**Kick-off: remote-controlled tracked slope mower**

Road departments and water boards mow banks that are too steep for a ride-on machine. They buy by tender, keep a machine ten years and repair it in their own depots. We want to offer them a radio-controlled tracked mower, 300 a year.

**Work**
- Cut 700 mm wide. Cutting height adjustable from the transmitter, at least from 40 to 100 mm.
- Banks up to 30 degrees, driven up, down and across: 3 km/h uphill, 6 km/h on the level.
- Six hours a day with no charging point. Crews carry petrol. Many banks drain into open water, so spilt oil is a serious matter.
- The grass hides stones and stumps. Hitting one must not wreck the machine.

**Safety**
- If the radio link fails or someone presses stop, the machine must hold on the 30-degree bank.
- The blade must stand still within 5 s, however it is switched off.
- Blade tip speed at most 96.5 m/s, the customary limit in mower standards.
- Crews lean on and pull at whatever guards the outside. It must take 800 N without a permanent bend.

**Size**
- It travels in the crews' vans, under a shelf: at most 1,200 mm long, 1,250 mm wide and 750 mm high.
- At most 300 kg, for the ramps.

**Care**
- Hosed down after every shift.
- Depots have hand tools only. Belts, bearings and batteries must be standard sizes that any dealer stocks.

**Cost and making**
- Material and labour together must stay under €7,000, or we lose tenders on price.
- We are a small sheet, tube and turning works. There is no money for press tools, moulds or casting patterns, and we have two welders, so joints must locate themselves in simple jigs.

The designer's answer:

**What a 30-degree bank asks of the tracks**

I size the drive at the full 300 kg. Weight along the slope plus 8% rolling drag is 300 × 9.81 × (0.5 + 0.07) ≈ 1,680 N. The track's cord runs 95.5 mm from the sprocket's centre, so each side needs 1,680 / 2 × 0.0955 = 80 N m. Skidding round on the bank raises the harder-working side to about 106 N m, at a friction of 0.6.

Tipping sets the stance. With track centres 894 mm apart, the machine rolls sideways at 30 degrees only if its centre of mass lies above 447 / tan 30° = 774 mm, which is higher than the machine. Lengthwise the tracks stand on 637 mm, which allows about 550 mm for a centred mass.

**Where the energy comes from**

Batteries alone fail on mass: six hours at 5 kW is 30 kWh, about 200 kg of lithium cells. Hydrostatic drive would climb well, but it puts oil hoses over open water and adds pumps, tank and cooler to a tight price.

So a petrol engine turns the blade by belts and also drives a 2.5 kW generator. That feeds a 48 V battery and one geared motor per track. Climbing at 3 km/h takes 1,680 N × 0.83 m/s = 1.4 kW at the ground, which leaves room for losses. The engine's rated 24 N m at 3,600 rpm is 9 kW, so about 6 kW remains for the blade while the generator works flat out.

Four sealed 12 V, 12 Ah lead-acid batteries weigh 15.6 kg. Lithium would be lighter, but the mass limit does not call for it and the price speaks against it.

**Fitting a 700 mm cut between the tracks**

A deck ahead of the tracks would add some 700 mm to a 975 mm track loop, far over 1,200. The deck therefore hangs between them. From the middle outwards come the blade at 350, the deck's edge at 365, the inner plate at 380 to 385, the 110 mm track at 392 to 502, and the outer plate's face at 514. The idler axle's end at 550 makes the machine 1,100 wide.

The price is that the tracks roll over grass outside the cut, so passes must overlap.

**Engine on the deck, not on the frame**

The deck moves 90 mm. With the engine on the frame, the belt centres would grow from 202 to about 262 mm as the deck goes down, and no belt follows that. Engine, generator, gearbox and batteries therefore ride on the deck.

A blade straight on a 3,600 rpm shaft would reach 132 m/s. Pulleys of 100 and 140 mm and a 1:1 bevel gearbox give 2,571 rpm, or 94 m/s. The governor must be set with care: 96.5 m/s is reached at about 3,690 engine rpm.

**Blade against stones**

Two tips of 450 HB wear steel swing on shoulder bolts, so a tip folds back from a stone. Each weighs about 0.21 kg and pulls 0.21 × 0.293 × 269² ≈ 4.45 kN. The bolt's plain 12 mm spigot takes that at 39 N/mm² in shear. The deck's front hangs on two sprung eye bolts and can ride up. The rear rock shaft, which takes the knocks, is 40 × 5 tube of S355.

**Stopping the blade**

A hand lever on the top beam pulls a grooved roller against the two blade belts. When it is thrown, a spring swings the roller away and presses a lined shoe on a drum of the gearbox pulley: 225 N × 0.4 × 0.0735 m = 6.6 N m. With an estimated 0.11 kg m² this stops the blade in 0.11 × 269 / 6.6 = 4.5 s. A sensor allows the engine to start only with the brake on.

**Lifting about 125 kg of deck**

Two rock shafts, linked by a tie rod, carry the deck on arms of 110 and 98 mm. The load is worst with the deck fully up: about 120 N m on a 69 mm lever, or 1.75 kN. The actuator gives 3 kN through a self-locking screw, and its 78 mm stroke takes 11 s.

**Track drive and running gear**

Each 2 kW motor drives through a 15:1 planetary reducer, for 84 N m rated and 130 peak. At 195 rpm the track runs 7 km/h. The spring-applied brake holds 10 N m at the motor; a 300 kg machine needs 4.7.

The sprocket's shaft is carried on both sides, by the reducer and by a 6205 bearing in the outer plate. Road wheels and idlers run on sealed 6204s. The idler slides 40 mm together with its fork, pushed by an M16 screw whose nut a spanner reaches through a window in the outer plate.

**Plate, tube and bar instead of castings**

At 300 a year, with no tooling money, the frame is laser-cut plate: 5 mm S235 sides joined by 40 mm box tubes. Wheels are cut discs, sawn or rolled rims and turned hubs, with bearing seats bored after welding so that weld distortion does not matter. The thrust bars pass through slots and so locate themselves. Pulleys are turned from continuous-cast iron bar. The rubber flaps and battery mats can be knife-cut round a template; a steel-rule die would be a press tool.

The guard tubes are S355. With 800 N on a side rail's rear corner, bending and torsion combine to about 290 N/mm², which S235 would not survive.

**Cables that follow a moving deck**

Supply cables to the deck pass a clip on the inner plate, arch over and enter a clip on the deck. The arch flattens as the deck goes down. Motor, generator, engine and actuator cables end in keyed plugs. Electronics sit in a bought IP65 cabinet on an aluminium plate, whose heat sink passes through the floor in a gasket. Downhill, a chopper sends surplus current to a resistor under the rear cross tube.

**Building it and getting back in**

The welded chassis takes gearmotors, rock shafts, wheels and tracks, then the outer plates. The deck is built up separately, brought in from below and pinned. Top beam, guards, cabinet and belt guard follow. In the depot, four M6 screws free the belt guard once the clutch cable and the tensioner's lever are off.

**Check against the brief**

- Cut: met, 700 mm. Cutting height: met, about 30 to 120 mm against 40 to 100, from the transmitter.
- Speed: met by calculation, 7 km/h level against 6; uphill the drawn 258 kg needs 69 N m of the rated 84.
- Slope: drive and static balance hold at 30 degrees. Grip and the engine's oil supply at that tilt are to be tested; the engine's maker must allow it, or another engine be chosen. Going down at 3 km/h frees 258 × 9.81 × 0.43 × 0.83 = 0.9 kW, and the resistor is rated 600 W: what losses take, or a larger resistor, must be worked out.
- Six hours: no charging point needed; refuelling and battery balance over a shift are to be tested.
- Spilt oil: not shown. No hydraulics, but engine and gearbox still hold oil, and how a leak is caught must be worked out.
- Holding on the bank: brakes at twice the need, but grip not shown. It takes tan 30° = 0.58, near the 0.6 assumed; to be tested on wet grass, and if it slides the tracks need deeper lugs.
- Blade stop: 4.5 s by the lever, to be tested, also with a wet lining; if that passes 5 s, the spring must be stronger. **Missed** by stop button, radio, isolator and the engine's own switch: they kill the engine but leave the clutch engaged, so the blade runs down with it. Before the mower is released, the clutch cable needs a catch, held by current and reset by hand, that lets go whenever the ignition is cut, so that the spring brakes the blade. The model still lacks this catch. To be worked out are its place, its magnet and how the engine's own switch, which only earths the ignition, cuts the magnet's current too. It must hold the cable's 380 N and let out about 44 mm: 33 for the tensioner's 7 degrees and 11 that the sheath's sprung stop takes back. Its delay adds to the 4.5 s and may be 0.5 s at most, so the 5 s are to be tested for each way of switching off.
- Tip speed: 94 m/s at 3,600 rpm, within the limit; whether the governor keeps the unloaded engine under 3,690 rpm is to be tested.
- Stones and stumps: to be tested.
- 800 N on the guards: 290 N/mm² against 355 in the side rail; clamps and welds to be tested. **Missed** by the name plate on the belt guard: 800 N at its top edge gives 800 × 118 / 193 = 490 N/mm² at its foot, over S235's 235. It needs gussets.
- Size: met, 1,060 × 1,100 × 680 mm, and about 737 high while the lever passes over the top, within 1,200 × 1,250 × 750. Mass: met, 258 kg of 300.
- Hosing: cabinet IP65, outside plugs IP67; the gaskets of the heat sink, gauge, switches and charging socket are to be tested. **Missed** by the gearmotors' vented covers, which let water in to the brakes, and the lower batteries' poles, which have no boots: closed covers and boots must be added, then tested.
- Standard spares: sizes met, with 6204 and 6205 bearings, BX 32 and AX 41 belts and 12 V batteries. The blade belts must be the clutching type with aramid cord, which a dealer may have to order. That is short of "any dealer stocks"; a question for the buyer is whether it would do if each depot kept a spare pair and reordered once it is fitted.
- Hand tools: enough for belts, batteries and guards. The wheel bearings are pressed in, so changing them in a depot is to be tested.
- Cost: not costed, so the €7,000 stays open until parts and hours are priced. Lead-acid batteries, electric drive and tool-free plate work serve it.
- Ten years' use: not shown; wear and weld fatigue are to be worked out.
- Self-locating joints: **missed** by cross tubes and deck lugs, which butt flat; they need tabs and slots.

I accept some weak spots. Engine start and blade clutch need a person at the machine. New belts need the roller reset once they have bedded in. The generator belt clears the gearbox pulley by only 3.4 mm. Some edges of the belt guard and deck skirts must be filed by hand.

design.py (build123d, millimetres) builds the pieces and their assembly, and ends with product, the parts list, where each made piece names the folder of its shop programs. Its other words: bodies: what moves as one, the first standing still; joins: how the copies of a body hold; joints: a tree, each at 0 in the pose drawn; stops: copies that meet at the end of a range; loops: pins that close a linkage; couples: gears, screws, belts and cables; rolls: how it runs on the floor; springs: their two ends; cables: drawn only; order: each copy with the way it comes from, and how far; show: about six seconds of the product at work; along: threaded on before the wire is fixed; limbs: a latch, tab or flap that bends as part of its piece; yearly: how many are made in a year; spec: the ratings, loads, sizes and flows of such a product; drives: what moves each axis. Part 1 of 5:

FILE: design.py
from functools import cache
from math import acos, atan2, cos, degrees, dist, hypot, radians, sin, tan

from build123d import *


# x runs from the drive end to the idler end (the front), -y is the right side. Pairs are (x, z); in the belt drive (y, z).
RIGHT, LEFT = SIDES = (-1, 1)


def polar(centre, radius, angle):
    return (centre[0] + radius * cos(radians(angle)), centre[1] + radius * sin(radians(angle)))


def heading(a, b):
    return degrees(atan2(b[1] - a[1], b[0] - a[0]))


# Standard parts
PITCH = {3: 0.5, 4: 0.7, 6: 1, 8: 1.25, 10: 1.5, 12: 1.75, 16: 2, 20: 1.5, 22: 1.5, 25: 1.5}
TAP_DRILL = {4: 3.3, 6: 5, 8: 6.8, 10: 8.5, 12: 10.2, 16: 14}
CLEAR = {3: 3.2, 4: 4.5, 6: 6.6, 8: 9, 10: 11, 12: 13, 16: 17}
FLATS = {6: 10, 8: 13, 10: 16, 12: 18, 16: 24}
HEAD = {6: 4, 8: 5.3, 10: 6.4, 12: 7.5}
LOCK_NUT = {6: (5.2, 7), 8: (6.8, 9.2), 10: (8.4, 11.4), 12: (10.8, 14.4), 16: (14.8, 19.6)}
WASHER = {6: (6.4, 12, 1.6), 8: (8.4, 16, 1.6), 10: (10.5, 20, 2), 12: (13, 24, 2.5), 16: (17, 30, 3)}
WIDE_WASHER, WEDGE_WASHER, THIN_NUT = {6: (6.4, 18, 1.6), 8: (8.4, 24, 2), 10: (10.5, 30, 2.5)}, (17, 30.7, 3.4), {8: 4, 12: 6, 16: 8}
WHEEL_BEARING, HUB_BEARING = (20, 28.6, 47, 14), (25, 33.6, 52, 15)  # 6204 and 6205: bore, inner ring, outside, width
SEAT_GRIP = 0.014  # bearing seats are so much under the ring: N7
CLINCH = {6: (8.7, 11, 4)}  # self-clinching nuts: shank, body, height
SHAFT_D, KEY_W, KEY_H, KEY_L, KEYWAY_TO = 25, 8, 7, 32, 15.8  # DIN 6885 key and keyway
END_WASHER_D, END_WASHER_T, VENT_D, VENT_FROM_END = 33, 5, 6, 20
CUT_PLAY = 0.3  # of a laser-cut hole on what is set into it
RELIEF_W = 3.15
BORING_STOCK = 0.25  # left a side in the bores of what is welded
EDGE = 0.5

# Undercarriage
TRACK_Y, TRACK_W, BAND, LUG_H, HORN_H, LINKS, CORD_DEPTH = 447, 110, 14, 14, 20, 37, 7.5
SPROCKET, SPROCKET_R, SPROCKET_T, TEETH, TOOTH_H = (-366, 260), 88, 15, 10, 15
WHEEL_R, IDLER_R = 80, 117
ROAD_WHEELS = [(x, LUG_H + BAND + WHEEL_R) for x in (-289, 21)]
IDLER = (348, LUG_H + BAND + IDLER_R)
TRACK_WHEELS = [(SPROCKET, SPROCKET_R), (ROAD_WHEELS[0], WHEEL_R), (IDLER, IDLER_R)]
PLATE_T, PLATE_GAP, PLATE_BOTTOM, PLATE_SLOPE = 5, 124, 81, -8
HALF_GAP = PLATE_GAP / 2
FRAME_Y, OUTSIDE_Y = TRACK_Y - HALF_GAP - PLATE_T, TRACK_Y + HALF_GAP + PLATE_T
STUDS = [polar((-228, 281), 190 * k, PLATE_SLOPE) for k in range(3)]
LIP_START, LIP_L = (-349, 321), 640
SLOT_END, SLOT_W, PLATE_TIP = 283, 20.5, 392
THRUST_X, THRUST_T, THRUST_H = 125, 15, 56
TAKE_UP = 40
SPACER_L, SPACER_D, AXLE_D, AXLE_BODY, STUD_D = 4, 27, WHEEL_BEARING[0], 25, 22
WHEEL_HALF, HUB_D, HUB_BORE = HALF_GAP - SPACER_L, 60, 40
RIM_IN, RIM_W, RIM_T, DISC_T = 24, 30, 5, 4
FORK_T, FORK_H, FORK_BACK, FORK_HALF, BRIDGE_T = 5, 50, 133, HALF_GAP - 0.1, 10
IDLER_HALF, IDLER_SPOKES, SPOKE_W, SPOKE_SPAN = FORK_HALF - FORK_T - SPACER_L, 18, 9, (44, 102)
IDLER_RIM_IN, IDLER_RIM_W, IDLER_RIM_T = 23, 12, 4  # between the track's horns and the outer plate's lip
STUD_OUT, AXLE_OUT, IDLER_OUT, IDLER_IN, IDLER_SHOULDER = 25, 30, 41, 17, HALF_GAP + PLATE_T - 1
BLIND = {10: (23, 29), 12: (24, 30)}  # tapped and drilled depths in the ends of axles and studs
ADJUSTER_AF, ADJUSTER_D, ADJUSTER_HEX = 30, 24, 15
CLIP_D, CLIP_W, CLIP_AT = 22.9, 1.3, -THRUST_T - 0.2  # DIN 471 groove
SPROCKET_HUB_D, SPROCKET_HUB_L = 50, 60
BOSS_D, BOSS_COLLAR, BOSS_BORE, BOSS_OUT, BOSS_IN = 70, 80, 44, 20, 17
SPACER_BORE, SPACER_T, SLEEVE_BORE, SLEEVE_D = 20.25, SPACER_L - 0.2, 25.2, 32
SLEEVE_L = OUTSIDE_Y - HUB_BEARING[3] - TRACK_Y - SPROCKET_HUB_L / 2

# Gearmotors
MOTOR_R, REDUCER_L, RIBBED_L, COVER_L, MOTOR_RIBS = 75, 97, 85, 68, 28
MOTOR_PILOT, MOTOR_RATIO = 60, 15
MOTOR_SOCKET, MOTOR_SOCKET_L = polar((0, 0), 94, 45), 40
TIE_BOLT_R, TIE_BOLT_D, TIE_EAR_D, TIE_EAR_L, TIE_BOLT_IN = 77, 6, 15, 14, 15
MOTOR_SCREWS = [polar((0, 0), 50, 45 + 90 * k) for k in range(4)]

# Chassis and rails
CROSS_TUBE, CROSS_WALL, CROSS_TUBES = 40, 3, [(-250, 325), (330, 215)]
BUMPER, BUMPER_D, BUMPER_BEND, BUMPER_FOOT = (-507, 338), 25, 75, polar((-507, 338), 150, -64)
RAIL_D, RAIL_WALL, RAIL_BEND, RAIL_RISE, CLAMP_Y, RAIL_Y = 22, 2.5, 40, 50, 240, 482
CLAMP_T, CLAMP_W, CLAMP_GAP, CLAMP_SPAN = 4, 25, 4, 58
RAIL_TOP, RAIL_END, RAIL_PLATE_T = polar(BUMPER, 159, RAIL_RISE), (331, 358), 6
RAIL_BOLTS = [(RAIL_END[0], 395), (RAIL_END[0], 321)]
GUARD_X, GUARD_FOOT, GUARD_KNEE, GUARD_NOSE = 384, 293, 400, (500, 411)
GUARD_BOLTS, GUARD_HOLE = [(GUARD_X, 332), (GUARD_X, 307)], 8.5
CORE_D, CORE_L = RAIL_D - 2 * RAIL_WALL - 0.4, 53
BEAM, BEAM_W, BEAM_H, BEAM_WALL, BEAM_END_T = (330, 472), 50, 40, 2, 12
BEAM_TOP = BEAM[1] + BEAM_H / 2
BEAM_SCREWS = [BEAM, (BEAM[0], 440), (285, 435)]
BUMPER_PATH = [(x, s * (FRAME_Y - BUMPER_D / 2), z) for (x, z), s in ((BUMPER_FOOT, RIGHT), (BUMPER, RIGHT), (BUMPER, LEFT), (BUMPER_FOOT, LEFT))]
RAIL_PATH = [(x, y, z) for (x, z), y in ((polar(BUMPER, BUMPER_D / 2 + CLAMP_T, RAIL_RISE), CLAMP_Y), (RAIL_TOP, CLAMP_Y), (RAIL_TOP, RAIL_Y),
                                         (RAIL_END, RAIL_Y), (RAIL_END, FRAME_Y + PLATE_T + RAIL_PLATE_T))]
GUARD_SIDE = [(GUARD_X, GUARD_FOOT), (GUARD_X, GUARD_KNEE), GUARD_NOSE]
GUARD_PATH = [(x, s * (FRAME_Y - RAIL_D / 2), z) for s in SIDES for x, z in GUARD_SIDE[::-s]]

# Deck lift, drawn fully raised
FRONT_ROCK, SCALE_R, POINTER_ANGLE, SCALE_STEP = (330, 360), 119, 170, 11.7
REAR_ROCK, SWING = (-200, 195), 55
ROCK_D, ROCK_WALL, ROCK_AXLE_D, BUSH_D, BUSH_L, BUSH_SEAT, BUSH_FLANGE = 30, 4, 20, 23, 20, 24, 1.5
ROCK_HALF = FRAME_Y - BUSH_FLANGE - 0.5
REAR_ROCK_D, REAR_ROCK_WALL, REAR_BOSS = 40, 5, 28  # the rear tube takes the knocks on the deck
ROCK_SLEEVE_L, ROCK_COLLAR_D, ROCK_COLLAR_L = 30, 35, 8
CRANK_R, CRANK_Y, CRANK_T, HANGER_ARM = 85, 320, 10, 110
REAR_ARM, REAR_ARM_Y, LINK_T = 98, 92, 8
PIVOT_D, PIVOT_M, PIVOT_HEAD, PIVOT_END, PIVOT_PLAY, EYE_W = 16, 10, (22, 7), 24, 0.4, 17  # shoulder, thread, head, length past the shoulder
SPIGOT_L, PIVOT_HOLE = 4.5, PIVOT_M + CUT_PLAY  # a plain shank takes the shear; the thread's relief lies behind it
LINK_PLAY, EYE_PLAY = 1.6, 0.2  # they take up the scatter of the weldments, and of the hardened shoulder in its eye
HANGER_PIN = polar(FRONT_ROCK, HANGER_ARM, 0)
FRONT_PIN = polar(FRONT_ROCK, CRANK_R, SWING / 2 - 90)
REAR_PIN = polar(REAR_ROCK, CRANK_R, 90 - SWING / 2)
DECK_PIN = polar(REAR_ROCK, REAR_ARM, 180 - SWING / 2)
POINTER_SCREWS, POINTER_T = (34, 52), 4
POINTER_TAPS = [polar((0, 0), r, POINTER_ANGLE) for r in POINTER_SCREWS]
ACTUATOR = (-5, 338)
ACTUATOR_L = dist(ACTUATOR, FRONT_PIN)
STROKE = ACTUATOR_L - dist(ACTUATOR, polar(FRONT_ROCK, CRANK_R, -SWING / 2 - 90))
ACTUATOR_Y = CRANK_Y + CRANK_T + (EYE_W + PIVOT_PLAY) / 2
ACTUATOR_TAB = [(75, 284, 30), (ACTUATOR[0] + 18, ACTUATOR[1] + 22, 20), (ACTUATOR[0] - 18, ACTUATOR[1] + 22, 20), (-85, 306, 30)]
ACTUATOR_POST_D, POST_MOUTH, DOUBLER_T, DOUBLER_FOOT = 35, 6, 8, 272
ACTUATOR_POST_L = FRAME_Y - CRANK_Y - CRANK_T - EYE_W - PIVOT_PLAY
LINK_GRIP, EYE_GRIP = LINK_T + LINK_PLAY, EYE_W + PIVOT_PLAY
HANGER_Y = CRANK_Y - (EYE_W + PIVOT_PLAY) / 2
TRUNNION, TRUNNION_D, TRUNNION_L, TRUNNION_FLAT, TRUNNION_SEAT, TRUNNION_LUG_Y = (405, 220), 35, 62, 13, 40, 25
HANGER_L = dist(HANGER_PIN, TRUNNION)
SPRING_D, SPRING_WIRE, SPRING_L, SPRING_FREE, SPRING_COILS, SEAT_T, HANGER_HOLE = 36, 3.2, 62, 72, 6, 3, 16.5  # 50 N and 5 N/mm, so that the deck lifts before the tracks do

# Deck and blade
DECK_REAR, DECK_FRONT, DECK_HALF, DECK_TOP, DECK_T, SKIRT_H, DECK_LIP = -423, 475, 365, 165, 3, 60, 36
FLAP_T, FLAP_TOP, FLAP_H, FLAP_SCREW_Z, RUBBER_CORNER = 5, DECK_TOP - DECK_T, 148, 144, 6
FLAP_SCREWS = [112 * k for k in range(-3, 4)]
FRONT_LIP, FRONT_FLAP_H = 50, 127  # the lip ends under the blade's plane, and the flap is too short to fold into the blade
SPINDLE_X, CUT_W, CUT_Z, TIP_R, TIP_T, CARRIER_T = 25, 700, 120, 260, 5, 8
TIP_PIVOT_D, TIP_M, TIP_HEAD, TIP_END, TIP_PLAY = 22, 12, (30, 4), 25, 1
TIP_GRIP = TIP_T + TIP_PLAY
TIP_W, TIP_BEVEL, TIP_EDGE_FROM = 56, 30, 30
BLADE_HUB_L, BLADE_HUB_Z = 36, CUT_Z + 1
BAFFLE_R, BAFFLE_ARC, BAFFLE_H = 362, 130, 55
SPINDLE_HOLE, SPINDLE_PLATE, SPINDLE_PLATE_T = 62, (190, 340), 6
GEARBOX_BOLTS = [(SPINDLE_X + x, y) for x in (-58, 58) for y in (-36, 36)]

# Engine and belt drive
CRANKSHAFT, GENERATOR, CYLINDER_TILT, CYLINDER_X = (170, 360), (-207, 385), 25, 52
GEARBOX_IN = (0, 250)
BED_TOP, BED_T, BED_X, BED_W, SOCKET_HOLE = 227, 5, (-30, 140), 230, 26
BED_EAR, BED_EAR_H, TOE_H = 70, 48, 6  # the front leg runs on to the skirt, which carries its end
REAR_LUG_FOOT = (-125, 65)  # from the deck's pin; it reaches over the baffle to the rear lip
ENGINE_BOLTS = [(x, CRANKSHAFT[0] + y) for x in (10, 100) for y in (-98, 98)]
DECK_PLUG_RIM = 2  # plugs close the holes that let a socket reach the engine's bolts
ENGINE_FACE_SCREWS = [polar(CRANKSHAFT, 127 / 2, a) for a in (45, -45, 135, -135)]  # the 190F's mounting circle
GENERATOR_SCREWS, GENERATOR_SHIFT = [polar(GENERATOR, 64, a) for a in (30, 150, 270)], (-18, 22)
GENERATOR_EARS, GENERATOR_SEAM, GENERATOR_EAR_D, GENERATOR_FLANGE = [polar((0, 0), 97, a) for a in range(30, 360, 60)], -15, 14, 9
HOOD_X, HOOD_T, HOOD_TOP, HOOD_Y, HOOD_CORNER, HOOD_FOOT = (-161, -60), 2, 464, (-330, 290), (37, 44), 28
HOOD_SCREWS = [(x, y) for x in (-134, -80) for y in (HOOD_Y[0] - 17, HOOD_Y[1] + 17)]
HOOD_NOTCH = ((-97, HOOD_X[1]), (-103, 78))  # lets the guard lift past the silencer
FOOT_NOTCH = ((HOOD_X[0], -147), (HOOD_Y[1] + 10, HOOD_Y[1] + HOOD_FOOT))  # and past the tie rod's nut
BULKHEAD_X, BULKHEAD_T, SHAFT_HOLE = HOOD_X[1], 4, 46
BULKHEAD_BOLTS = [(BULKHEAD_X - 27, y) for y in (-290, -190, -90, 250)]
NAME_PLATE, NAME_PLATE_W, NAME_PLATE_H = (-135, -57), 290, 95
PULLEY_X, PULLEY_R, BIG_PULLEY_R, PULLEY_BOSS = -66, 50, 70, 46
GROOVE_STEP, GROOVE_EDGE, GROOVE_HALF, GROOVE_OVER, GROOVE_UNDER, GROOVE_FLANK, BELT_H = 19, 11, 7, 3.5, 11, 17, 11  # ISO 4183 groove B, 34 degrees up to D190
A_EDGE, A_HALF, A_UNDER, A_BELT_H = 9, 5.5, 8.7, 8  # ISO 4183 groove A, 34 degrees up to D118: the generator's belt runs past the face of the gearbox's pulley
A_GROOVE, B_GROOVES = (A_EDGE, A_HALF, A_UNDER), [(GROOVE_EDGE + k * GROOVE_STEP, GROOVE_HALF, GROOVE_UNDER) for k in range(3)]
ENGINE_GROOVES, BLADE_GROOVES, GENERATOR_GROOVES = [A_GROOVE, *B_GROOVES[1:]], B_GROOVES[:2], [A_GROOVE]
ENGINE_PULLEY_L, GEARBOX_PULLEY_L, GENERATOR_PULLEY_L = 2 * GROOVE_EDGE + 2 * GROOVE_STEP, 2 * GROOVE_EDGE + GROOVE_STEP, 36
GEARBOX_PULLEY_X = PULLEY_X - GROOVE_STEP
KEEPER_T, KEEPER_W, KEEPER_GAP, KEEPER_DROP, KEEPER_SCREWS = 3, 16, 3.5, 9, [(45, 77), (86, 20)]  # the side finger and the screws from the crankshaft

# Blade clutch and brake, drawn engaged. The cable pulls the roller out against the inside of the belts; a spring swings it back and the shoe on to the drum.
TENSIONER, ROLLER, ROLLER_R, ARM_X, ARM_T, ARM_BOSS, RELEASE = (262, 310), (162, 232), 50, -146, 6, 23, 7
ROLLER_SHIFT = (-8, 16)  # the roller is set along a slot, for the belts' tolerance and wear
ARM_KNEE, ARM_TIP = (153, 464), (247, 581)
ARM_BOLTS = [polar(ARM_KNEE, r, heading(ARM_KNEE, ARM_TIP)) for r in (36, 54)]
POST_D, POST_COLLAR, POST_COLLAR_D, POST_THREAD, POST_PLAY, POST_GROOVE_D, POST_TIP = 20, 4, 35, 25, 0.5, 19, 3  # DIN 471 groove
POST_X, TENSIONER_HUB_D, TENSIONER_HUB_WALL = BULKHEAD_X - BULKHEAD_T, 32, 5
TENSIONER_HUB_L, POST_CLIP_X = POST_X - POST_COLLAR - POST_PLAY - BUSH_FLANGE - ARM_X, ARM_X - BUSH_FLANGE - 0.1
DRUM_R, DRUM_BORE, DRUM_L = BIG_PULLEY_R + GROOVE_OVER, 132, 13
SHOE = polar(TENSIONER, dist(TENSIONER, GEARBOX_IN), heading(TENSIONER, GEARBOX_IN) + RELEASE)  # the centre of its arc: once released, the drum's
SHOE_R, SHOE_T, SHOE_ARC, LINING_T, LINING_W, LINING_ARC = 95, 12, (-15, 28), 4, 10, (-11, 11)  # presses with 225 N and brakes with 6.6 N m
SHOE_SCREWS = [polar((0, 0), 86, a) for a in (-8, 12)]
SENSOR, SENSOR_L, SENSOR_GAP = polar(GEARBOX_IN, 87, 15), 80, 3  # sees the shoe's upper end once the brake is on
PULL_X, PULL_Y, PULL_BOTTOM, PULL_L, PULL_HOOK = ARM_X + ARM_T / 2, 122, 218, 203, 1  # the spring's hooks bear so far off the centres of their holes
PULL_D, PULL_WIRE, PULL_COILS, PULL_FREE = 23, 3.2, 29, 128  # 355 N, and 275 N with the brake on
ARM_HEEL, ARM_ELBOW, ARM_TOE = [(PULL_Y + y, PULL_BOTTOM - 17) for y in (23, 0, -26)]
ANCHOR_D, ANCHOR_W, ANCHOR_T, ANCHOR_DROP, HOOK_HOLE = 20, 14.5, 4, 18, 6
ANCHOR, ANCHOR_L = (PULL_Y, PULL_BOTTOM + PULL_L + 2 * PULL_HOOK + ANCHOR_DROP), BULKHEAD_X - PULL_X - ANCHOR_T / 2
LEVER, LEVER_L, LEVER_W, GRIP_L, LEVER_FORK = (-152, 520), 214, 20, 85, 117
LEVER_PIN = polar((0, 0), 30, 200)  # the cable lies 6 mm past the pivot and holds the lever in its fork
LUG_T, CABLE_LUG_H = 4, 14
CABLE_LUG = (NAME_PLATE[0] + HOOD_T / 2, 66, 540)
CABLE_STOP = (BEAM[0] - 22, LEVER[0] + LEVER_FORK, 530)
PUSH_D, PUSH_WIRE, PUSH_COILS, PUSH_L, PUSH_FREE = 20, 3, 12, 48, 75  # the sheath's stop is pressed with 380 N, which sets the belts' tension
PUSH_LIFT, SHEATH_STOP = 11, (-25, 60)  # how far the stop has given, and the ends of its thread
BELLOWS_D, BELLOWS_L, BELLOWS_AT, BELLOWS_FOLDS = 13, 45, -10, 6

# Batteries
BATTERY, BATTERY_AT, TRAY_T, TRAY_LIP, PAD_T, STRAP_T = (151, 99, 98), (191, -210), 2, 18, 12, 4
PAD, LINER, LINER_T = (BATTERY[0] - 6, 120), (BATTERY[0] - 6, 2 * BATTERY[1] - 6), 2
POLE, POLE_D, POLE_H, POLE_DEPTH, FUSE_LUG_T, FUSE_L, BOOT_D, BOOT_H = (58, 33), 12, 3, 14, 2, 44, 20, 14
SHUNT = ((21, 39), (-10, 10), (-38, FUSE_LUG_T))  # from its pole
TRAY_Z = [DECK_TOP, DECK_TOP + TRAY_T + BATTERY[2] + PAD_T]  # lower tier
STRAP_Z = TRAY_Z[1] + TRAY_T + BATTERY[2]
STRAP_BOLTS = [(BATTERY_AT[0] + x, BATTERY_AT[1]) for x in (-86, 86)]

# Cabinet; places in it are measured from the middle of its floor
CABINET_AT, CABINET, LID_H, WALL = (-302, 0, 388), (226, 376, 125), 43, 3
LID_HINGE, HINGE_PIN_D, HINGE_HALF, LID_OPEN, LATCH_OPEN = (CABINET[0] / 2 + 9, CABINET[2]), 4, 28, 91.2, 9.5
LATCH_Y, GLAND_Z, SOCKET_X = 120, 64, 23
GLANDS = {name: (x, s, GLAND_Z) for name, x, s in (("plus", -82, RIGHT), ("minus", 76, RIGHT), ("resistor", -82, LEFT), ("actuator", 20, LEFT),
                                                   ("engine", 76, LEFT))}  # M20
MOTOR_GLANDS = [(-35, s, GLAND_Z) for s in SIDES]  # M25
BREATHER = (48, LEFT, 98)
STOP_BUTTON, ISOLATOR, GAUGE = (-18, 80), (-72, 66), (55, 72)
GASKET_T, GASKET_FREE, SEAL_T, SEAL_FREE = 1, 1.25, 1.5, 1.8  # fitted and free
SUPPORT_W, SUPPORT_L, SUPPORT_T = 228, 200, 4
CABINET_SCREWS = [(x, y) for x in (-86, 88) for y in (-88, 88)]
PANEL, PANEL_Z, PANEL_T = (204, 348), 9, 6
PANEL_TOP = PANEL_Z + PANEL_T
SINK, SINK_BASE, FIN_H, FIN_T, FIN_PITCH, FINS = (150, 136), 7, 40, 2, 12, 12
SINK_SCREWS, SINK_WINDOW = [(x, y) for x in (-60, 60) for y in (-48, 48)], (SINK[0] + 4, SINK[1] + 4)
SINK_GASKET_W, SINK_GASKET_FREE = 7, 8
RESISTOR, RESISTOR_EAR, RESISTOR_STUD_L = (60, 300, 30), 18, 14  # under the rear cross tube
RESISTOR_AT = (CROSS_TUBES[0][0], 0, CROSS_TUBES[0][1] - CROSS_TUBE / 2)
RESISTOR_STUDS = [(0, s * (RESISTOR[1] + RESISTOR_EAR + 2) / 2) for s in SIDES]
BOARD, BOARD_AT, BOARD_T, STANDOFF_H, STANDOFF_D = (80, 140), (36, 62), 1.6, 10, 4.2
BOARD_HOLES = [(x, y) for x in (-35, 35) for y in (-65, 0, 65)]
UNITS = {"Motor controller": ((45, 126, 80), [(-35, -82), (-35, 82)]), "Contactor": ((40, 44, 62), [(22, -48)]), "Converter": ((54, 62, 48), [(72, -52)]),
         "Circuit breaker": ((26, 46, 72), [(-82, -130)]), "Negative bar": ((24, 44, 25), [(18, -125)]), "Fuse block": ((28, 44, 30), [(56, -128)]),
         "Receiver": ((26, 22, 15), [(39, 153)]), "Brake chopper": ((30, 46, 45), [(-82, 130)])}
PLUGS = {"supply": (-24, -60), "actuator": (10, -60), "stop": (-32, -30.5), "contactor": (-31, 9), "right": (-31, 22), "left": (-31, 44), "receiver": (-14, 62),
    "ignition": (30, 49), "interlock": (35, 8)}  # on the board
EAR, EAR_T = 10, 3

# Harness
MAIN_D, MOTOR_CABLE_D, LINK_D, LEAD_D = 11, 16, 9, 7
POWER_PLUG, SIGNAL_PLUG, PLUG_THREAD = (25, 1.5, 30, 56), (12, 1, 16, 36), 10  # thread, pitch, body, length
SOCKETS = {"motor": ((*MOTOR_SOCKET, 2 + MOTOR_SOCKET_L - REDUCER_L - RIBBED_L - COVER_L), (0, 0, 1), POWER_PLUG, MOTOR_SOCKET_L),
           "generator": ((40, *polar((0, 0), 88, 240)), (0, *polar((0, 0), 1, 240)), POWER_PLUG, 29),
           "engine": ((146, 114, 0), (-1, 0, 0), SIGNAL_PLUG, 6),
           "actuator": ((0, 54, 0), (-1, 0, 0), SIGNAL_PLUG, 6)}  # each in its unit: place, direction, plug, depth of the boss
FRAME_CLIP, DECK_CLIP, CLIP_TILT = (-208, 264), (70, 326), 10  # their screws: (x, z) and (x, y)
LEAD_DROP, BIGHT_CREST = (-284, 315), {RIGHT: (-88, 357, 292), LEFT: (-84, 360, 297)}  # of the cables to the deck
CLIP_T, CLIP_BAND, CLIP_TAB = 2, 12, 9
CLIP_BORES = {RIGHT: 2 * MAIN_D, LEFT: LEAD_D}
TUBE_TIE_Y, TIE_W, TIE_T, BUNDLE, BUNDLE_D = 230, 4.8, 1.2, (-316, -282, 396), 28


def unit_screws(name):
    return [(0, s * (UNITS[name][0][1] + EAR) / 2) if name != "Receiver" else (s * (UNITS[name][0][0] + EAR) / 2, 0) for s in SIDES]


PANEL_SCREWS = [(x + u, y + v) for name, (_, places) in UNITS.items() for x, y in places for u, v in unit_screws(name)]
DECK_CLIPS = [(DECK_CLIP[0], s * DECK_CLIP[1]) for s in SIDES]
DECK_NUTS = HOOD_SCREWS + DECK_CLIPS
FOOTED = (Align.CENTER, Align.CENTER, Align.MIN)


# Sketch and feature helpers
def rounded(corners):
    """A face through corners (x, y) or (x, y, radius)."""
    clockwise = sum(a[0] * b[1] - a[1] * b[0] for a, b in zip(corners, corners[1:] + corners[:1])) < 0
    with BuildSketch(mode=Mode.PRIVATE) as sketch:
        with BuildLine():
            Polyline([c[:2] for c in corners[::-1 if clockwise else 1]], close=True)
        make_face()
        for x, y, radius in (c for c in corners if len(c) == 3):
            fillet(sketch.vertices().sort_by_distance((x, y, 0))[0], radius)
    return sketch.sketch.face()


def wraps(wheels):
    """For a belt that runs counter-clockwise: each wheel's centre, radius (negative on the belt's back), and the normals on and off."""
    off = [heading(a, b) - degrees(acos((r - q) / dist(a, b))) for (a, r), (b, q) in zip(wheels, wheels[1:] + wheels[:1])]
    return [(c, r, off[k - 1], off[k - 1] + ((off[k] - off[k - 1]) % 360 if r > 0 else -((off[k - 1] - off[k]) % 360))) for k, (c, r) in enumerate(wheels)]


def loop(wheels, grow=0):
    """The face inside a taut belt."""
    arcs = [[polar(c, r + grow, a) for a in (on, (on + off) / 2, off)] for c, r, on, off in wraps(wheels)]
    with BuildSketch(mode=Mode.PRIVATE) as sketch:
        with BuildLine():
            for before, arc in zip(arcs[-1:] + arcs, arcs):
                Line(before[2], arc[0])
                ThreePointArc(*arc)
        make_face()
    return sketch.sketch.face()


def folded(line, t, r):
    """The section of a sheet t thick along a centre line, with inside radius r."""
    ways = [heading(a, b) for a, b in zip(line, line[1:])]
    turns = [0] + [(b - a + 180) % 360 - 180 for a, b in zip(ways, ways[1:])] + [0]
    faces = [[polar(p, side * t / 2 / cos(radians(turn / 2)), way + turn / 2 + 90) + ((r if turn * side > 0 else r + t,) if turn else ())
              for p, way, turn in zip(line, ways[:1] + ways, turns)] for side in SIDES]
    return rounded(faces[0] + faces[1][::-1])


def flange(a, b, t, r, reach, taper=0):
    """A flange folded up square from the edge a to b of a sheet that lies left of that edge."""
    edge = Plane((*a, 0), x_dir=(*polar((0, 0), 1, heading(a, b)), 0), z_dir=(0, 0, 1))
    length = dist(a, b)
    with BuildPart(mode=Mode.PRIVATE) as part:
        with BuildSketch(Plane.XZ):
            Rectangle(length, t, align=Align.MIN)
        revolve(axis=Axis((0, 0, r + t), (-1, 0, 0)), revolution_arc=90)
        with BuildSketch(Plane.XZ.offset(r)):
            add(rounded([(0, r + t), (length, r + t), (length - taper, r + t + reach), (taper, r + t + reach)]))
        extrude(amount=t)
    return edge * part.part


def holes(places, d):
    """Round holes in the sketch that is open."""
    add([Pos(x, y) * Face(Wire.make_circle(d / 2)) for x, y in places], mode=Mode.SUBTRACT)


def turned(profile):
    """A half section of (radius, z) turned about z."""
    return Solid.revolve(Plane.XZ * rounded(profile), 360, Axis.Z)


def stud_end(d, shoulder, end):
    """The profile of a threaded end, from its relief at the shoulder to its chamfer."""
    way, root = (1 if end > shoulder else -1), d / 2 - 0.75 * PITCH[d]
    return [(root, shoulder), (root, shoulder + way * RELIEF_W), (d / 2, shoulder + way * RELIEF_W), (d / 2, end - way * (d / 2 - root)), (root, end)]


def tapped_end(d, face):
    """The profile of a blind thread that runs up from a face, from the drill's point to the mouth."""
    core, (tapped, drilled) = TAP_DRILL[d] / 2, BLIND[d]
    return [(0, face + drilled + core / tan(radians(70))), (core, face + drilled), (core, face + tapped), (d / 2, face + tapped), (d / 2, face)]


def keyway(z0, z1):
    return Solid.make_box(KEYWAY_TO, KEY_W, z1 - z0, Plane((0, -KEY_W / 2, z0)))


def bent_tube(path, d, wall, radius):
    with BuildPart(mode=Mode.PRIVATE) as part:
        with BuildLine() as line:
            FilletPolyline(path, radius=radius)
        with BuildSketch(Plane(path[0], z_dir=Vector(path[1]) - Vector(path[0]))):
            Circle(d / 2)
            Circle(d / 2 - wall, mode=Mode.SUBTRACT)
        sweep(path=line.wire())
    return part.part


def block(x, y, z, radius=0, along=None):
    """A block between limits, its edges rounded: all, or those along one axis."""
    solid = Solid.make_box(x[1] - x[0], y[1] - y[0], z[1] - z[0], Plane((x[0], y[0], z[0])))
    return solid.fillet(radius, solid.edges().filter_by(along) if along else solid.edges()) if radius else solid


def rod(a, b, d):
    way = Vector(b) - Vector(a)
    return Solid.make_cylinder(d / 2, way.length, Plane(a, z_dir=way))


# Chassis
def make_inner_plate():
    scale_top, scale_edge = BEAM_TOP + 2, FRONT_ROCK[0] - 137
    with BuildPart() as part:
        with BuildSketch():
            add(rounded([(-345, PLATE_BOTTOM, 30), (345, PLATE_BOTTOM, 25), (PLATE_TIP, 118, 10), (PLATE_TIP, 175, 10), (372, 262, 10), (398, 292, 10), (398, 345, 8),
                         (360, 345, 5), (360, scale_top, 6), (scale_edge, scale_top, 125), (scale_edge, 268, 20), *ACTUATOR_TAB,
                         (-200, 322, 30), (-222, 353, 15), (-452, 353, 80), (-470, 250, 30), (-452, 190, 30)]))
            with Locations((SLOT_END + 75, IDLER[1])):
                SlotOverall(150, SLOT_W, mode=Mode.SUBTRACT)
            with Locations((THRUST_X + THRUST_T / 2, IDLER[1])):
                Rectangle(THRUST_T + CUT_PLAY, THRUST_H + CUT_PLAY, mode=Mode.SUBTRACT)
            with Locations(FRONT_ROCK), PolarLocations(SCALE_R, 4, POINTER_ANGLE, -4 * SCALE_STEP):
                SlotOverall(20, 13, mode=Mode.SUBTRACT)  # the height scale
            holes([SPROCKET], MOTOR_PILOT + CUT_PLAY)
            holes([(SPROCKET[0] + x, SPROCKET[1] + z) for x, z in MOTOR_SCREWS] + GUARD_BOLTS, CLEAR[8])
            holes(ROAD_WHEELS + STUDS, CLEAR[12])
            holes(BEAM_SCREWS + RAIL_BOLTS, CLEAR[10])
            holes([FRONT_ROCK, REAR_ROCK, ACTUATOR], ROCK_AXLE_D + CUT_PLAY)
            holes([FRAME_CLIP], CLINCH[6][0])
            holes([REAR_PIN], 36)  # lets in the tie rod's bolt and its socket
        extrude(amount=PLATE_T)
    return part.part


def box_tube(w, h, wall, length):
    with BuildPart() as part:
        with BuildSketch():
            RectangleRounded(w, h, 2 * wall)
            RectangleRounded(w - 2 * wall, h - 2 * wall, wall, mode=Mode.SUBTRACT)
        extrude(amount=length / 2, both=True)
        with Locations([(0, 0, s * (length / 2 - VENT_FROM_END)) for s in SIDES]):  # a drain under each end
            Cylinder(VENT_D / 2, h, rotation=(-90, 0, 0), align=FOOTED, mode=Mode.SUBTRACT)
    return part.part


def make_cross_tube():
    return box_tube(CROSS_TUBE, CROSS_TUBE, CROSS_WALL, 2 * FRAME_Y)


def make_bumper():
    with BuildPart() as part:
        add(bent_tube(BUMPER_PATH, BUMPER_D, RAIL_WALL, BUMPER_BEND))
    return part.part


def channel(width, height, t, length):
    """An upturned U along y, its top at z = 0."""
    with BuildPart(mode=Mode.PRIVATE) as part:
        with BuildSketch(Plane.XZ):
            add(folded([(s * (width - t) / 2, z) for s in SIDES for z in (-height, -t / 2)[::-s]], t, t))
        extrude(amount=length / 2, both=True)
    return part.part


def sink_window(grow, z):
    x, y = (size / 2 + grow for size in SINK_WINDOW)
    return block((-x, x), (-y, y), z, 2 + grow, Axis.Z)


def make_cabinet_support():
    with BuildPart() as part:
        add(channel(SUPPORT_W, CABINET_AT[2] - CROSS_TUBES[0][1] - CROSS_TUBE / 2, SUPPORT_T, SUPPORT_L), rotation=(0, 0, 90))
        with Locations(CABINET_SCREWS):
            Hole(CLEAR[6] / 2)
        add(sink_window(0, (-SUPPORT_T, 0)), mode=Mode.SUBTRACT)
    return part.part


def make_thrust_bar():
    with BuildPart() as part:
        with BuildSketch():
            Rectangle(PLATE_GAP - CUT_PLAY, THRUST_H + 14)
            with Locations((4, 0)):
                Rectangle(PLATE_GAP + 2 * PLATE_T + 8, THRUST_H)
            holes([(0, 0)], ADJUSTER_D + CUT_PLAY)
        extrude(amount=THRUST_T)
    return part.part


def make_post_doubler():
    fore, *top, aft = ACTUATOR_TAB
    with BuildPart() as part:
        with BuildSketch():
            add(rounded([(fore[0], DOUBLER_FOOT, 5), fore[:2], *top, aft[:2], (aft[0], DOUBLER_FOOT, 5)]))
            holes([ACTUATOR], ROCK_AXLE_D + CUT_PLAY)
        extrude(amount=DOUBLER_T)
    return part.part


def make_actuator_post():
    r, shoulder, bore = ACTUATOR_POST_D / 2, ACTUATOR_POST_L - DOUBLER_T, PIVOT_M / 2
    with BuildPart() as part:
        add(turned([(PIVOT_HOLE / 2, 0), (r - EDGE, 0), (r, EDGE), (r, shoulder), (ROCK_AXLE_D / 2, shoulder), (ROCK_AXLE_D / 2, ACTUATOR_POST_L + PLATE_T - EDGE),
                    (ROCK_AXLE_D / 2 - EDGE, ACTUATOR_POST_L + PLATE_T), (bore, ACTUATOR_POST_L + PLATE_T), (bore, POST_MOUTH), (PIVOT_HOLE / 2, POST_MOUTH)]))
    return part.part


# Undercarriage
@cache
def make_left_plate():
    lip_end = polar(LIP_START, LIP_L, PLATE_SLOPE)
    window = THRUST_X + THRUST_T + CUT_PLAY
    notch = [IDLER[1] + s * (THRUST_H + CUT_PLAY) / 2 for s in SIDES]
    with BuildPart() as part:
        with BuildSketch():
            add(rounded([(-331, PLATE_BOTTOM, 35), (345, PLATE_BOTTOM, 25), (PLATE_TIP, 126, 4), (PLATE_TIP, 162, 4), polar(lip_end, 36, PLATE_SLOPE) + (12,),
                         LIP_START, (-454, 287, 56)]))
            with Locations((SLOT_END + 75, IDLER[1])):
                SlotOverall(150, SLOT_W, mode=Mode.SUBTRACT)
            add(rounded([(window, 108, 3), (188, 108, 6), (188, 176, 10), (162, 194, 10), (window, 194, 4), (window, notch[1]), (THRUST_X - CUT_PLAY, notch[1]),
                         (THRUST_X - CUT_PLAY, notch[0]), (window, notch[0])]), mode=Mode.SUBTRACT)
            holes([SPROCKET], BOSS_D + CUT_PLAY)
            holes(ROAD_WHEELS + STUDS, CLEAR[12])
        extrude(amount=PLATE_T)
        add(flange(lip_end, LIP_START, PLATE_T, PLATE_T, 20, taper=14))
    return part.part


def make_right_plate():
    with BuildPart() as part:
        add(mirror(make_left_plate(), Plane.XY, mode=Mode.PRIVATE))
    return part.part


def make_bearing_boss(stock=0):
    seat, r, bore, collar = (HUB_BEARING[2] - SEAT_GRIP) / 2, BOSS_D / 2, BOSS_BORE / 2, BOSS_COLLAR / 2
    with BuildPart() as part:
        add(turned([(bore, -BOSS_IN), (r - EDGE, -BOSS_IN), (r, EDGE - BOSS_IN), (r, 0), (collar, 0), (collar, 2), (r, 5), (r, BOSS_OUT - 1), (r - 1, BOSS_OUT),
                    (seat + EDGE, BOSS_OUT), (seat - stock, BOSS_OUT - EDGE - stock), (seat - stock, -HUB_BEARING[3]), (bore, -HUB_BEARING[3])]))
    return part.part


def make_spacer_stud():
    r = STUD_D / 2
    with BuildPart() as part:
        add(turned([(r - EDGE, -HALF_GAP), (r, EDGE - HALF_GAP), (r, HALF_GAP - EDGE), (r - EDGE, HALF_GAP), *stud_end(12, HALF_GAP, HALF_GAP + STUD_OUT),
                    (0, HALF_GAP + STUD_OUT), *tapped_end(12, -HALF_GAP)]))
    return part.part


def axle_profile(hub_half, end):
    r, seat = AXLE_D / 2, hub_half - WHEEL_BEARING[3]
    half = [(AXLE_BODY / 2, seat), (r, seat), (r, end - EDGE), (r - EDGE, end)]
    return [(x, -z) for x, z in half[::-1]] + half


def make_wheel_axle():
    with BuildPart() as part:
        add(turned([*axle_profile(WHEEL_HALF, HALF_GAP), *stud_end(12, HALF_GAP, HALF_GAP + AXLE_OUT), (0, HALF_GAP + AXLE_OUT), *tapped_end(12, -HALF_GAP)]))
    return part.part


def make_idler_axle():
    end = IDLER_SHOULDER
    with BuildPart() as part:
        add(turned([(0, -HALF_GAP - IDLER_IN), *stud_end(16, -end, -HALF_GAP - IDLER_IN)[::-1], *axle_profile(IDLER_HALF, end),
            *stud_end(16, end, HALF_GAP + IDLER_OUT),
                    (0, HALF_GAP + IDLER_OUT)]))
    return part.part


def sleeve(bore, d, length):
    with BuildPart() as part:
        Cylinder(d / 2, length, align=FOOTED)
        Hole(bore / 2)
        chamfer(part.edges().filter_by(GeomType.CIRCLE), 0.3)
    return part.part


def make_spacer_ring():
    return sleeve(SPACER_BORE, SPACER_D, SPACER_T)


def make_sprocket_sleeve():
    return sleeve(SLEEVE_BORE, SLEEVE_D, SLEEVE_L)


def bearing_hub(end, stock=0):
    """A tube with a bearing's seat in each end; stock is what is left in the seats for boring."""
    seat, floor = (WHEEL_BEARING[2] - SEAT_GRIP) / 2, end - WHEEL_BEARING[3]
    half = [(HUB_D / 2, end - EDGE), (HUB_D / 2 - EDGE, end), (seat + EDGE, end), (seat - stock, end - EDGE - stock), (seat - stock, floor), (HUB_BORE / 2, floor)]
    with BuildPart() as part:
        add(turned(half + [(r, -z) for r, z in half[::-1]]))
    return part.part


def make_wheel_hub():
    return bearing_hub(WHEEL_HALF)


def make_idler_hub():
    return bearing_hub(IDLER_HALF)


def make_wheel_disc():
    with BuildPart() as part:
        with BuildSketch():
            Circle(WHEEL_R - RIM_T - CUT_PLAY / 2)
            holes([(0, 0)], HUB_D + CUT_PLAY)
        extrude(amount=DISC_T)
    return part.part


def make_wheel_rim():
    with BuildPart() as part:
        Cylinder(WHEEL_R, RIM_W, align=FOOTED)
        Hole(WHEEL_R - RIM_T)
    return part.part


def make_idler():
    """A spoked disc; two of them, each with its rim, straddle the track's horns."""
    half = radians(180 / IDLER_SPOKES)
    root, tip = ((r, r * tan(half) - SPOKE_W / 2 / cos(half)) for r in SPOKE_SPAN)
    with BuildPart() as part:
        with BuildSketch():
            Circle(IDLER_R - IDLER_RIM_T - CUT_PLAY / 2)
            holes([(0, 0)], HUB_D + CUT_PLAY)
            with PolarLocations(0, IDLER_SPOKES):
                add(rounded([(root[0], -root[1], 2), (tip[0], -tip[1], 4), (*tip, 4), (*root, 2)]), mode=Mode.SUBTRACT)
        extrude(amount=DISC_T)
    return part.part


def make_idler_rim():
    with BuildPart() as part:
        Cylinder(IDLER_R, IDLER_RIM_W, align=FOOTED)
        Hole(IDLER_R - IDLER_RIM_T)
    return part.part


def make_fork_leg():
    with BuildPart() as part:
        with BuildSketch():
            add(rounded([(-FORK_BACK, -FORK_H / 2), (22, -FORK_H / 2, 8), (22, FORK_H / 2, 8), (-FORK_BACK, FORK_H / 2)]))
            with Locations((20, 0)):
                SlotCenterToCenter(40, AXLE_D + CUT_PLAY, mode=Mode.SUBTRACT)
        extrude(amount=FORK_T)
    return part.part


def make_fork_bridge():
    with BuildPart() as part:
        with BuildSketch():
            Rectangle(2 * (FORK_HALF - FORK_T), FORK_H)
            holes([(0, 0)], 16 + CUT_PLAY)
        extrude(amount=BRIDGE_T)
    return part.part


def make_adjuster_nut():
    r, end = ADJUSTER_D / 2, CLIP_AT - 4.5
    with BuildPart() as part:
        with BuildSketch():
            RegularPolygon(ADJUSTER_AF / 2, 6, major_radius=False)
        extrude(amount=ADJUSTER_HEX)
        add(turned([(0, 0), (r, 0), (r, CLIP_AT), (CLIP_D / 2, CLIP_AT), (CLIP_D / 2, CLIP_AT - CLIP_W), (r, CLIP_AT - CLIP_W), (r, end + EDGE),
            (r - EDGE, end), (0, end)]))
        Hole(8)
    return part.part


def make_sprocket():
    with BuildPart() as part:
        with BuildSketch():
            Circle(SPROCKET_R)
            with PolarLocations(SPROCKET_R, TEETH):
                add(rounded([(-4, -15), (TOOTH_H, -6, 4), (TOOTH_H, 6, 4), (-4, 15)]))
            holes([(0, 0)], SPROCKET_HUB_D + CUT_PLAY)
            holes([polar((0, 0), 57, 72 * k) for k in range(5)], 34)
        extrude(amount=SPROCKET_T)
    return part.part


def keyed(outside, length, stock=0):
    """A hub from z = 0 with this outer profile, bored and keyed for the shaft; stock is what is left in the bore for reaming."""
    r = SHAFT_D / 2
    with BuildPart() as part:
        add(turned([(r - stock, EDGE + stock), (r + EDGE, 0), *outside, (r + EDGE, length), (r - stock, length - EDGE - stock)]))
        add(keyway(0, length), mode=Mode.SUBTRACT)
    return part.part


def make_end_washer():
    with BuildPart() as part:
        Cylinder(END_WASHER_D / 2, END_WASHER_T, align=FOOTED)
        Hole(CLEAR[10] / 2)
    return part.part


def barrel(d, length):
    return [(d / 2 - EDGE, 0), (d / 2, EDGE), (d / 2, length - EDGE), (d / 2 - EDGE, length)]


def make_sprocket_hub():
    return keyed(barrel(SPROCKET_HUB_D, SPROCKET_HUB_L), SPROCKET_HUB_L)


# Rails and top beam
@cache
def make_left_rail():
    with BuildPart() as part:
        add(bent_tube(RAIL_PATH, RAIL_D, RAIL_WALL, RAIL_BEND))
    return part.part


def make_right_rail():
    with BuildPart() as part:
        add(mirror(make_left_rail(), Plane.XZ, mode=Mode.PRIVATE))
    return part.part


def make_rail_plate():
    with BuildPart() as part:
        with BuildSketch():
            add(rounded([(305, 305, 8), (360, 305, 4), (372, 319, 4), (398, 319, 6), (398, 345, 6), (360, 345, 5), (360, 414, 8), (305, 414, 8)]))
            holes(RAIL_BOLTS, CLEAR[10])
            holes(GUARD_BOLTS[:1], CLEAR[8])
        extrude(amount=RAIL_PLATE_T)
    return part.part


def make_front_guard():
    with BuildPart() as part:
        add(bent_tube(GUARD_PATH, RAIL_D, RAIL_WALL, RAIL_BEND))
        add([rod((x, -FRAME_Y - 1, z), (x, FRAME_Y + 1, z), GUARD_HOLE) for x, z in GUARD_BOLTS], mode=Mode.SUBTRACT)
    return part.part


def make_guard_core():  # keeps the bolts from crushing the tube
    r = CORE_D / 2
    with BuildPart() as part:
        add(turned([(0, 0), (r, 0), (r, CORE_L - 1), (r - 1, CORE_L), (0, CORE_L)]))
        add([rod((0, -r - 1, z - GUARD_FOOT), (0, r + 1, z - GUARD_FOOT), CLEAR[8]) for _, z in GUARD_BOLTS], mode=Mode.SUBTRACT)
    return part.part


def make_top_beam():
    return box_tube(BEAM_W, BEAM_H, BEAM_WALL, 2 * (FRAME_Y - BEAM_END_T))


def make_beam_end():
    with BuildPart() as part:
        with BuildSketch():
            add(rounded([(268, 420, 8), (360, 420, 6), (360, BEAM_TOP + 2, 6), (298, BEAM_TOP + 2, 6), (268, 448, 8)]))
            holes(BEAM_SCREWS, 10)
        extrude(amount=BEAM_END_T)
    return part.part


def lug(height, foot, head, d, t):
    with BuildPart() as part:
        with BuildSketch():
            add(rounded([(-foot / 2, 0), (foot / 2, 0), (head, height), (-head, height)]))
            with Locations((0, height)):
                Circle(head)
            holes([(0, height)], d)
        extrude(amount=t)
    return part.part


def make_lever_lug():
    return lug(LEVER[1] - BEAM_TOP, 48, 16, PIVOT_HOLE, LINK_T)


def make_lever_fork():
    rest, gap, ear = LEVER[1] - LEVER_W / 2 - BEAM_TOP, LINK_T / 2 + 1, (CABLE_STOP[0] - BEAM[0], CABLE_STOP[2] - BEAM_TOP)
    with BuildPart() as part:
        with BuildSketch():
            add(rounded([(-21, 0), (21, 0), (21, 20), (25, 58, 3), (gap + 4, 58, 2), (gap, 48), (gap, rest), (-gap, rest), (-gap, 48), (-gap - 4, 58, 2),
                (-25, 58, 3), (ear[0] - 9, ear[1] + 5, 8), (ear[0] - 9, ear[1] - 6, 8), (-21, 18)]))
            holes([ear], 8 + CUT_PLAY)
        extrude(amount=LUG_T)
    return part.part


def make_clutch_lever():
    with BuildPart() as part:
        with BuildSketch():
            add(loop([((0, 0), 16), (LEVER_PIN, 10)]))
            add(rounded([(0, LEVER_W / 2), (-LEVER_L, LEVER_W / 2, 3), (-LEVER_L, -LEVER_W / 2, 3), (0, -LEVER_W / 2)]))
            holes([(0, 0)], PIVOT_D + CUT_PLAY)
            holes([LEVER_PIN], 8)
        extrude(amount=LINK_T)
    return part.part


# Deck lift
def bushed_tube(d, wall, start, end):
    """A tube with a bush's seat in each end."""
    with BuildPart() as part:
        with BuildSketch(Plane.XY.offset(start)):
            Circle(d / 2)
        extrude(amount=end - start)
        Hole(d / 2 - wall)
        add([rod((0, 0, start), (0, 0, start + BUSH_SEAT), BUSH_D), rod((0, 0, end), (0, 0, end - BUSH_SEAT), BUSH_D)], mode=Mode.SUBTRACT)
    return part.part

def make_rock_tube():
    return bushed_tube(ROCK_D, ROCK_WALL, -ROCK_HALF, ROCK_HALF)


def make_rear_rock_tube():
    with BuildPart() as part:
        Cylinder(REAR_ROCK_D / 2, 2 * (ROCK_HALF - ROCK_COLLAR_L))
        Hole(REAR_ROCK_D / 2 - REAR_ROCK_WALL)
    return part.part


def make_rock_sleeve():  # carries a bush in the end of the rear tube
    r, collar = (REAR_ROCK_D - CUT_PLAY) / 2 - REAR_ROCK_WALL, ROCK_COLLAR_D / 2
    with BuildPart() as part:
        add(turned([(BUSH_D / 2, 0), (collar, 0), (collar, ROCK_COLLAR_L), (r, ROCK_COLLAR_L), (r, ROCK_SLEEVE_L - EDGE), (r - EDGE, ROCK_SLEEVE_L),
                    (BUSH_D / 2, ROCK_SLEEVE_L)]))
    return part.part


def make_rock_axle():
    end = FRAME_Y + PLATE_T
    bore = turned([(0, -end)] + tapped_end(10, -end))
    with BuildPart() as part:
        Cylinder(ROCK_AXLE_D / 2, 2 * end)
        add([bore, bore.mirror(Plane.XY)], mode=Mode.SUBTRACT)
    return part.part


def rocker_arm(tube, boss, ends, d, t, screws=(), mouth=0):
    with BuildPart() as part:
        with BuildSketch():
            add([loop([((0, 0), boss), (end, 17)]) for end in ends])
            if screws:
                add(loop([((0, 0), boss), (screws[-1], 11)]))
                holes(screws, 6)
            if mouth:
                with Locations((-mouth, 0)):
                    Rectangle(boss, 2 * boss, align=(Align.MAX, Align.CENTER), mode=Mode.SUBTRACT)
            holes([(0, 0)], tube + CUT_PLAY)
            holes(ends, d)
        extrude(amount=t)
    return part.part


def make_front_crank():
    return rocker_arm(ROCK_D, 25, [(HANGER_ARM, 0), polar((0, 0), CRANK_R, SWING / 2 - 90)], PIVOT_HOLE, CRANK_T, POINTER_TAPS)


def make_rear_crank():
    return rocker_arm(REAR_ROCK_D, REAR_BOSS, [(CRANK_R, 0)], PIVOT_HOLE, CRANK_T)


def make_rear_arm():  # open toward the belt guard, which swings past it
    return rocker_arm(REAR_ROCK_D, REAR_BOSS, [(REAR_ARM, 0)], PIVOT_D + CUT_PLAY, LINK_T, mouth=10)


def make_tie_rod():
    ends = [(0, 0), (dist(REAR_PIN, FRONT_PIN), 0)]
    with BuildPart() as part:
        with BuildSketch():
            Rectangle(ends[1][0], 18, align=(Align.MIN, Align.CENTER))
            with Locations(ends):
                Circle(17)
            holes(ends, PIVOT_D + CUT_PLAY)
        extrude(amount=LINK_T)
    return part.part


def make_height_pointer():
    mid, step = POINTER_T / 2, 30
    with BuildPart() as part:
        with BuildSketch(Plane.XZ):
            add(folded([(POINTER_SCREWS[0] - 10, mid), (74, mid), (74, mid + step), (166, mid + step)], POINTER_T, POINTER_T))
        extrude(amount=18, both=True)
        with BuildSketch():
            add(rounded([(0, -11), (112, -11), (132, -18), (166, -18, 8), (166, 18, 8), (132, 18), (112, 11), (0, 11)]))
            holes([(r, 0) for r in POINTER_SCREWS], CLEAR[6])
        extrude(amount=step + POINTER_T, mode=Mode.INTERSECT)
    return part.part


def pivot_bolt(grip, d=PIVOT_D, m=PIVOT_M, head=PIVOT_HEAD, end=PIVOT_END):
    """Head above z = 0, a shoulder for what turns on it, a plain spigot in the plate that carries it, then the thread."""
    shoulder, spigot = -grip, -grip - SPIGOT_L
    with BuildPart() as part:
        with BuildSketch():
            RegularPolygon(head[0] / 2, 6, major_radius=False)
        extrude(amount=head[1])
        add(turned([(0, 0), (d / 2, 0), (d / 2, shoulder + 0.2), (d / 2 - 0.2, shoulder), (m / 2, shoulder), (m / 2, spigot), *stud_end(m, spigot, shoulder - end),
            (0, shoulder - end)]))
    return part.part


def make_link_bolt():
    return pivot_bolt(LINK_GRIP)


def make_eye_pivot():
    return pivot_bolt(EYE_GRIP, PIVOT_D - EYE_PLAY)


def make_tip_bolt():
    return pivot_bolt(TIP_GRIP, TIP_PIVOT_D, TIP_M, TIP_HEAD, TIP_END)


def make_trunnion():
    with BuildPart() as part:
        Cylinder(TRUNNION_D / 2, TRUNNION_L, rotation=(0, 90, 0))
        with Locations([(0, 0, s * (TRUNNION_FLAT + 5)) for s in SIDES]):
            Box(TRUNNION_SEAT, TRUNNION_D, 10, mode=Mode.SUBTRACT)
        Hole(HANGER_HOLE / 2)
    return part.part


def make_spring_seat():
    pilot = SPRING_D / 2 - SPRING_WIRE - 0.5
    with BuildPart() as part:
        add(turned([(HANGER_HOLE / 2, 0), (SPRING_D / 2 + 1, 0), (SPRING_D / 2 + 1, SEAT_T), (pilot, SEAT_T), (pilot, SEAT_T + 4), (pilot - 1, SEAT_T + 5),
            (HANGER_HOLE / 2, SEAT_T + 5)]))
    return part.part


def coil(d, wire, length):
    with BuildPart() as part:
        Cylinder(d / 2, length, align=FOOTED)
        Hole(d / 2 - wire)
    return part.part


def make_hanger_spring():
    return coil(SPRING_D, SPRING_WIRE, SPRING_L)


# Deck, built upside down: its top lies on z = 0, and y is the product's -y
def make_deck():
    bend, gap = 2 * DECK_T, 5
    x0, x1, half = DECK_REAR + bend, DECK_FRONT - bend, DECK_HALF - bend
    corners = [(x0, -half), (x1, -half), (x1, half), (x0, half)]
    with BuildPart() as part:
        with BuildSketch():
            add(rounded(corners))
            holes([(SPINDLE_X, 0)], SPINDLE_HOLE)
            holes(GEARBOX_BOLTS, CLEAR[10])
            holes([(x, -y) for x, y in BULKHEAD_BOLTS + STRAP_BOLTS], CLEAR[8])
            holes([(x, -y) for x, y in ENGINE_BOLTS], SOCKET_HOLE)
            holes([(x, -y) for x, y in DECK_NUTS], CLINCH[6][0])
        extrude(amount=DECK_T)
        for a, b, depth in zip(corners, corners[1:] + corners[:1], (SKIRT_H, FRONT_LIP, SKIRT_H, DECK_LIP)):
            add(flange(polar(a, gap, heading(a, b)), polar(b, gap, heading(b, a)), DECK_T, DECK_T, depth - bend))
        add([rod((DECK_REAR, y, DECK_TOP - FLAP_SCREW_Z), (DECK_FRONT, y, DECK_TOP - FLAP_SCREW_Z), CLEAR[6]) for y in FLAP_SCREWS], mode=Mode.SUBTRACT)
    return part.part
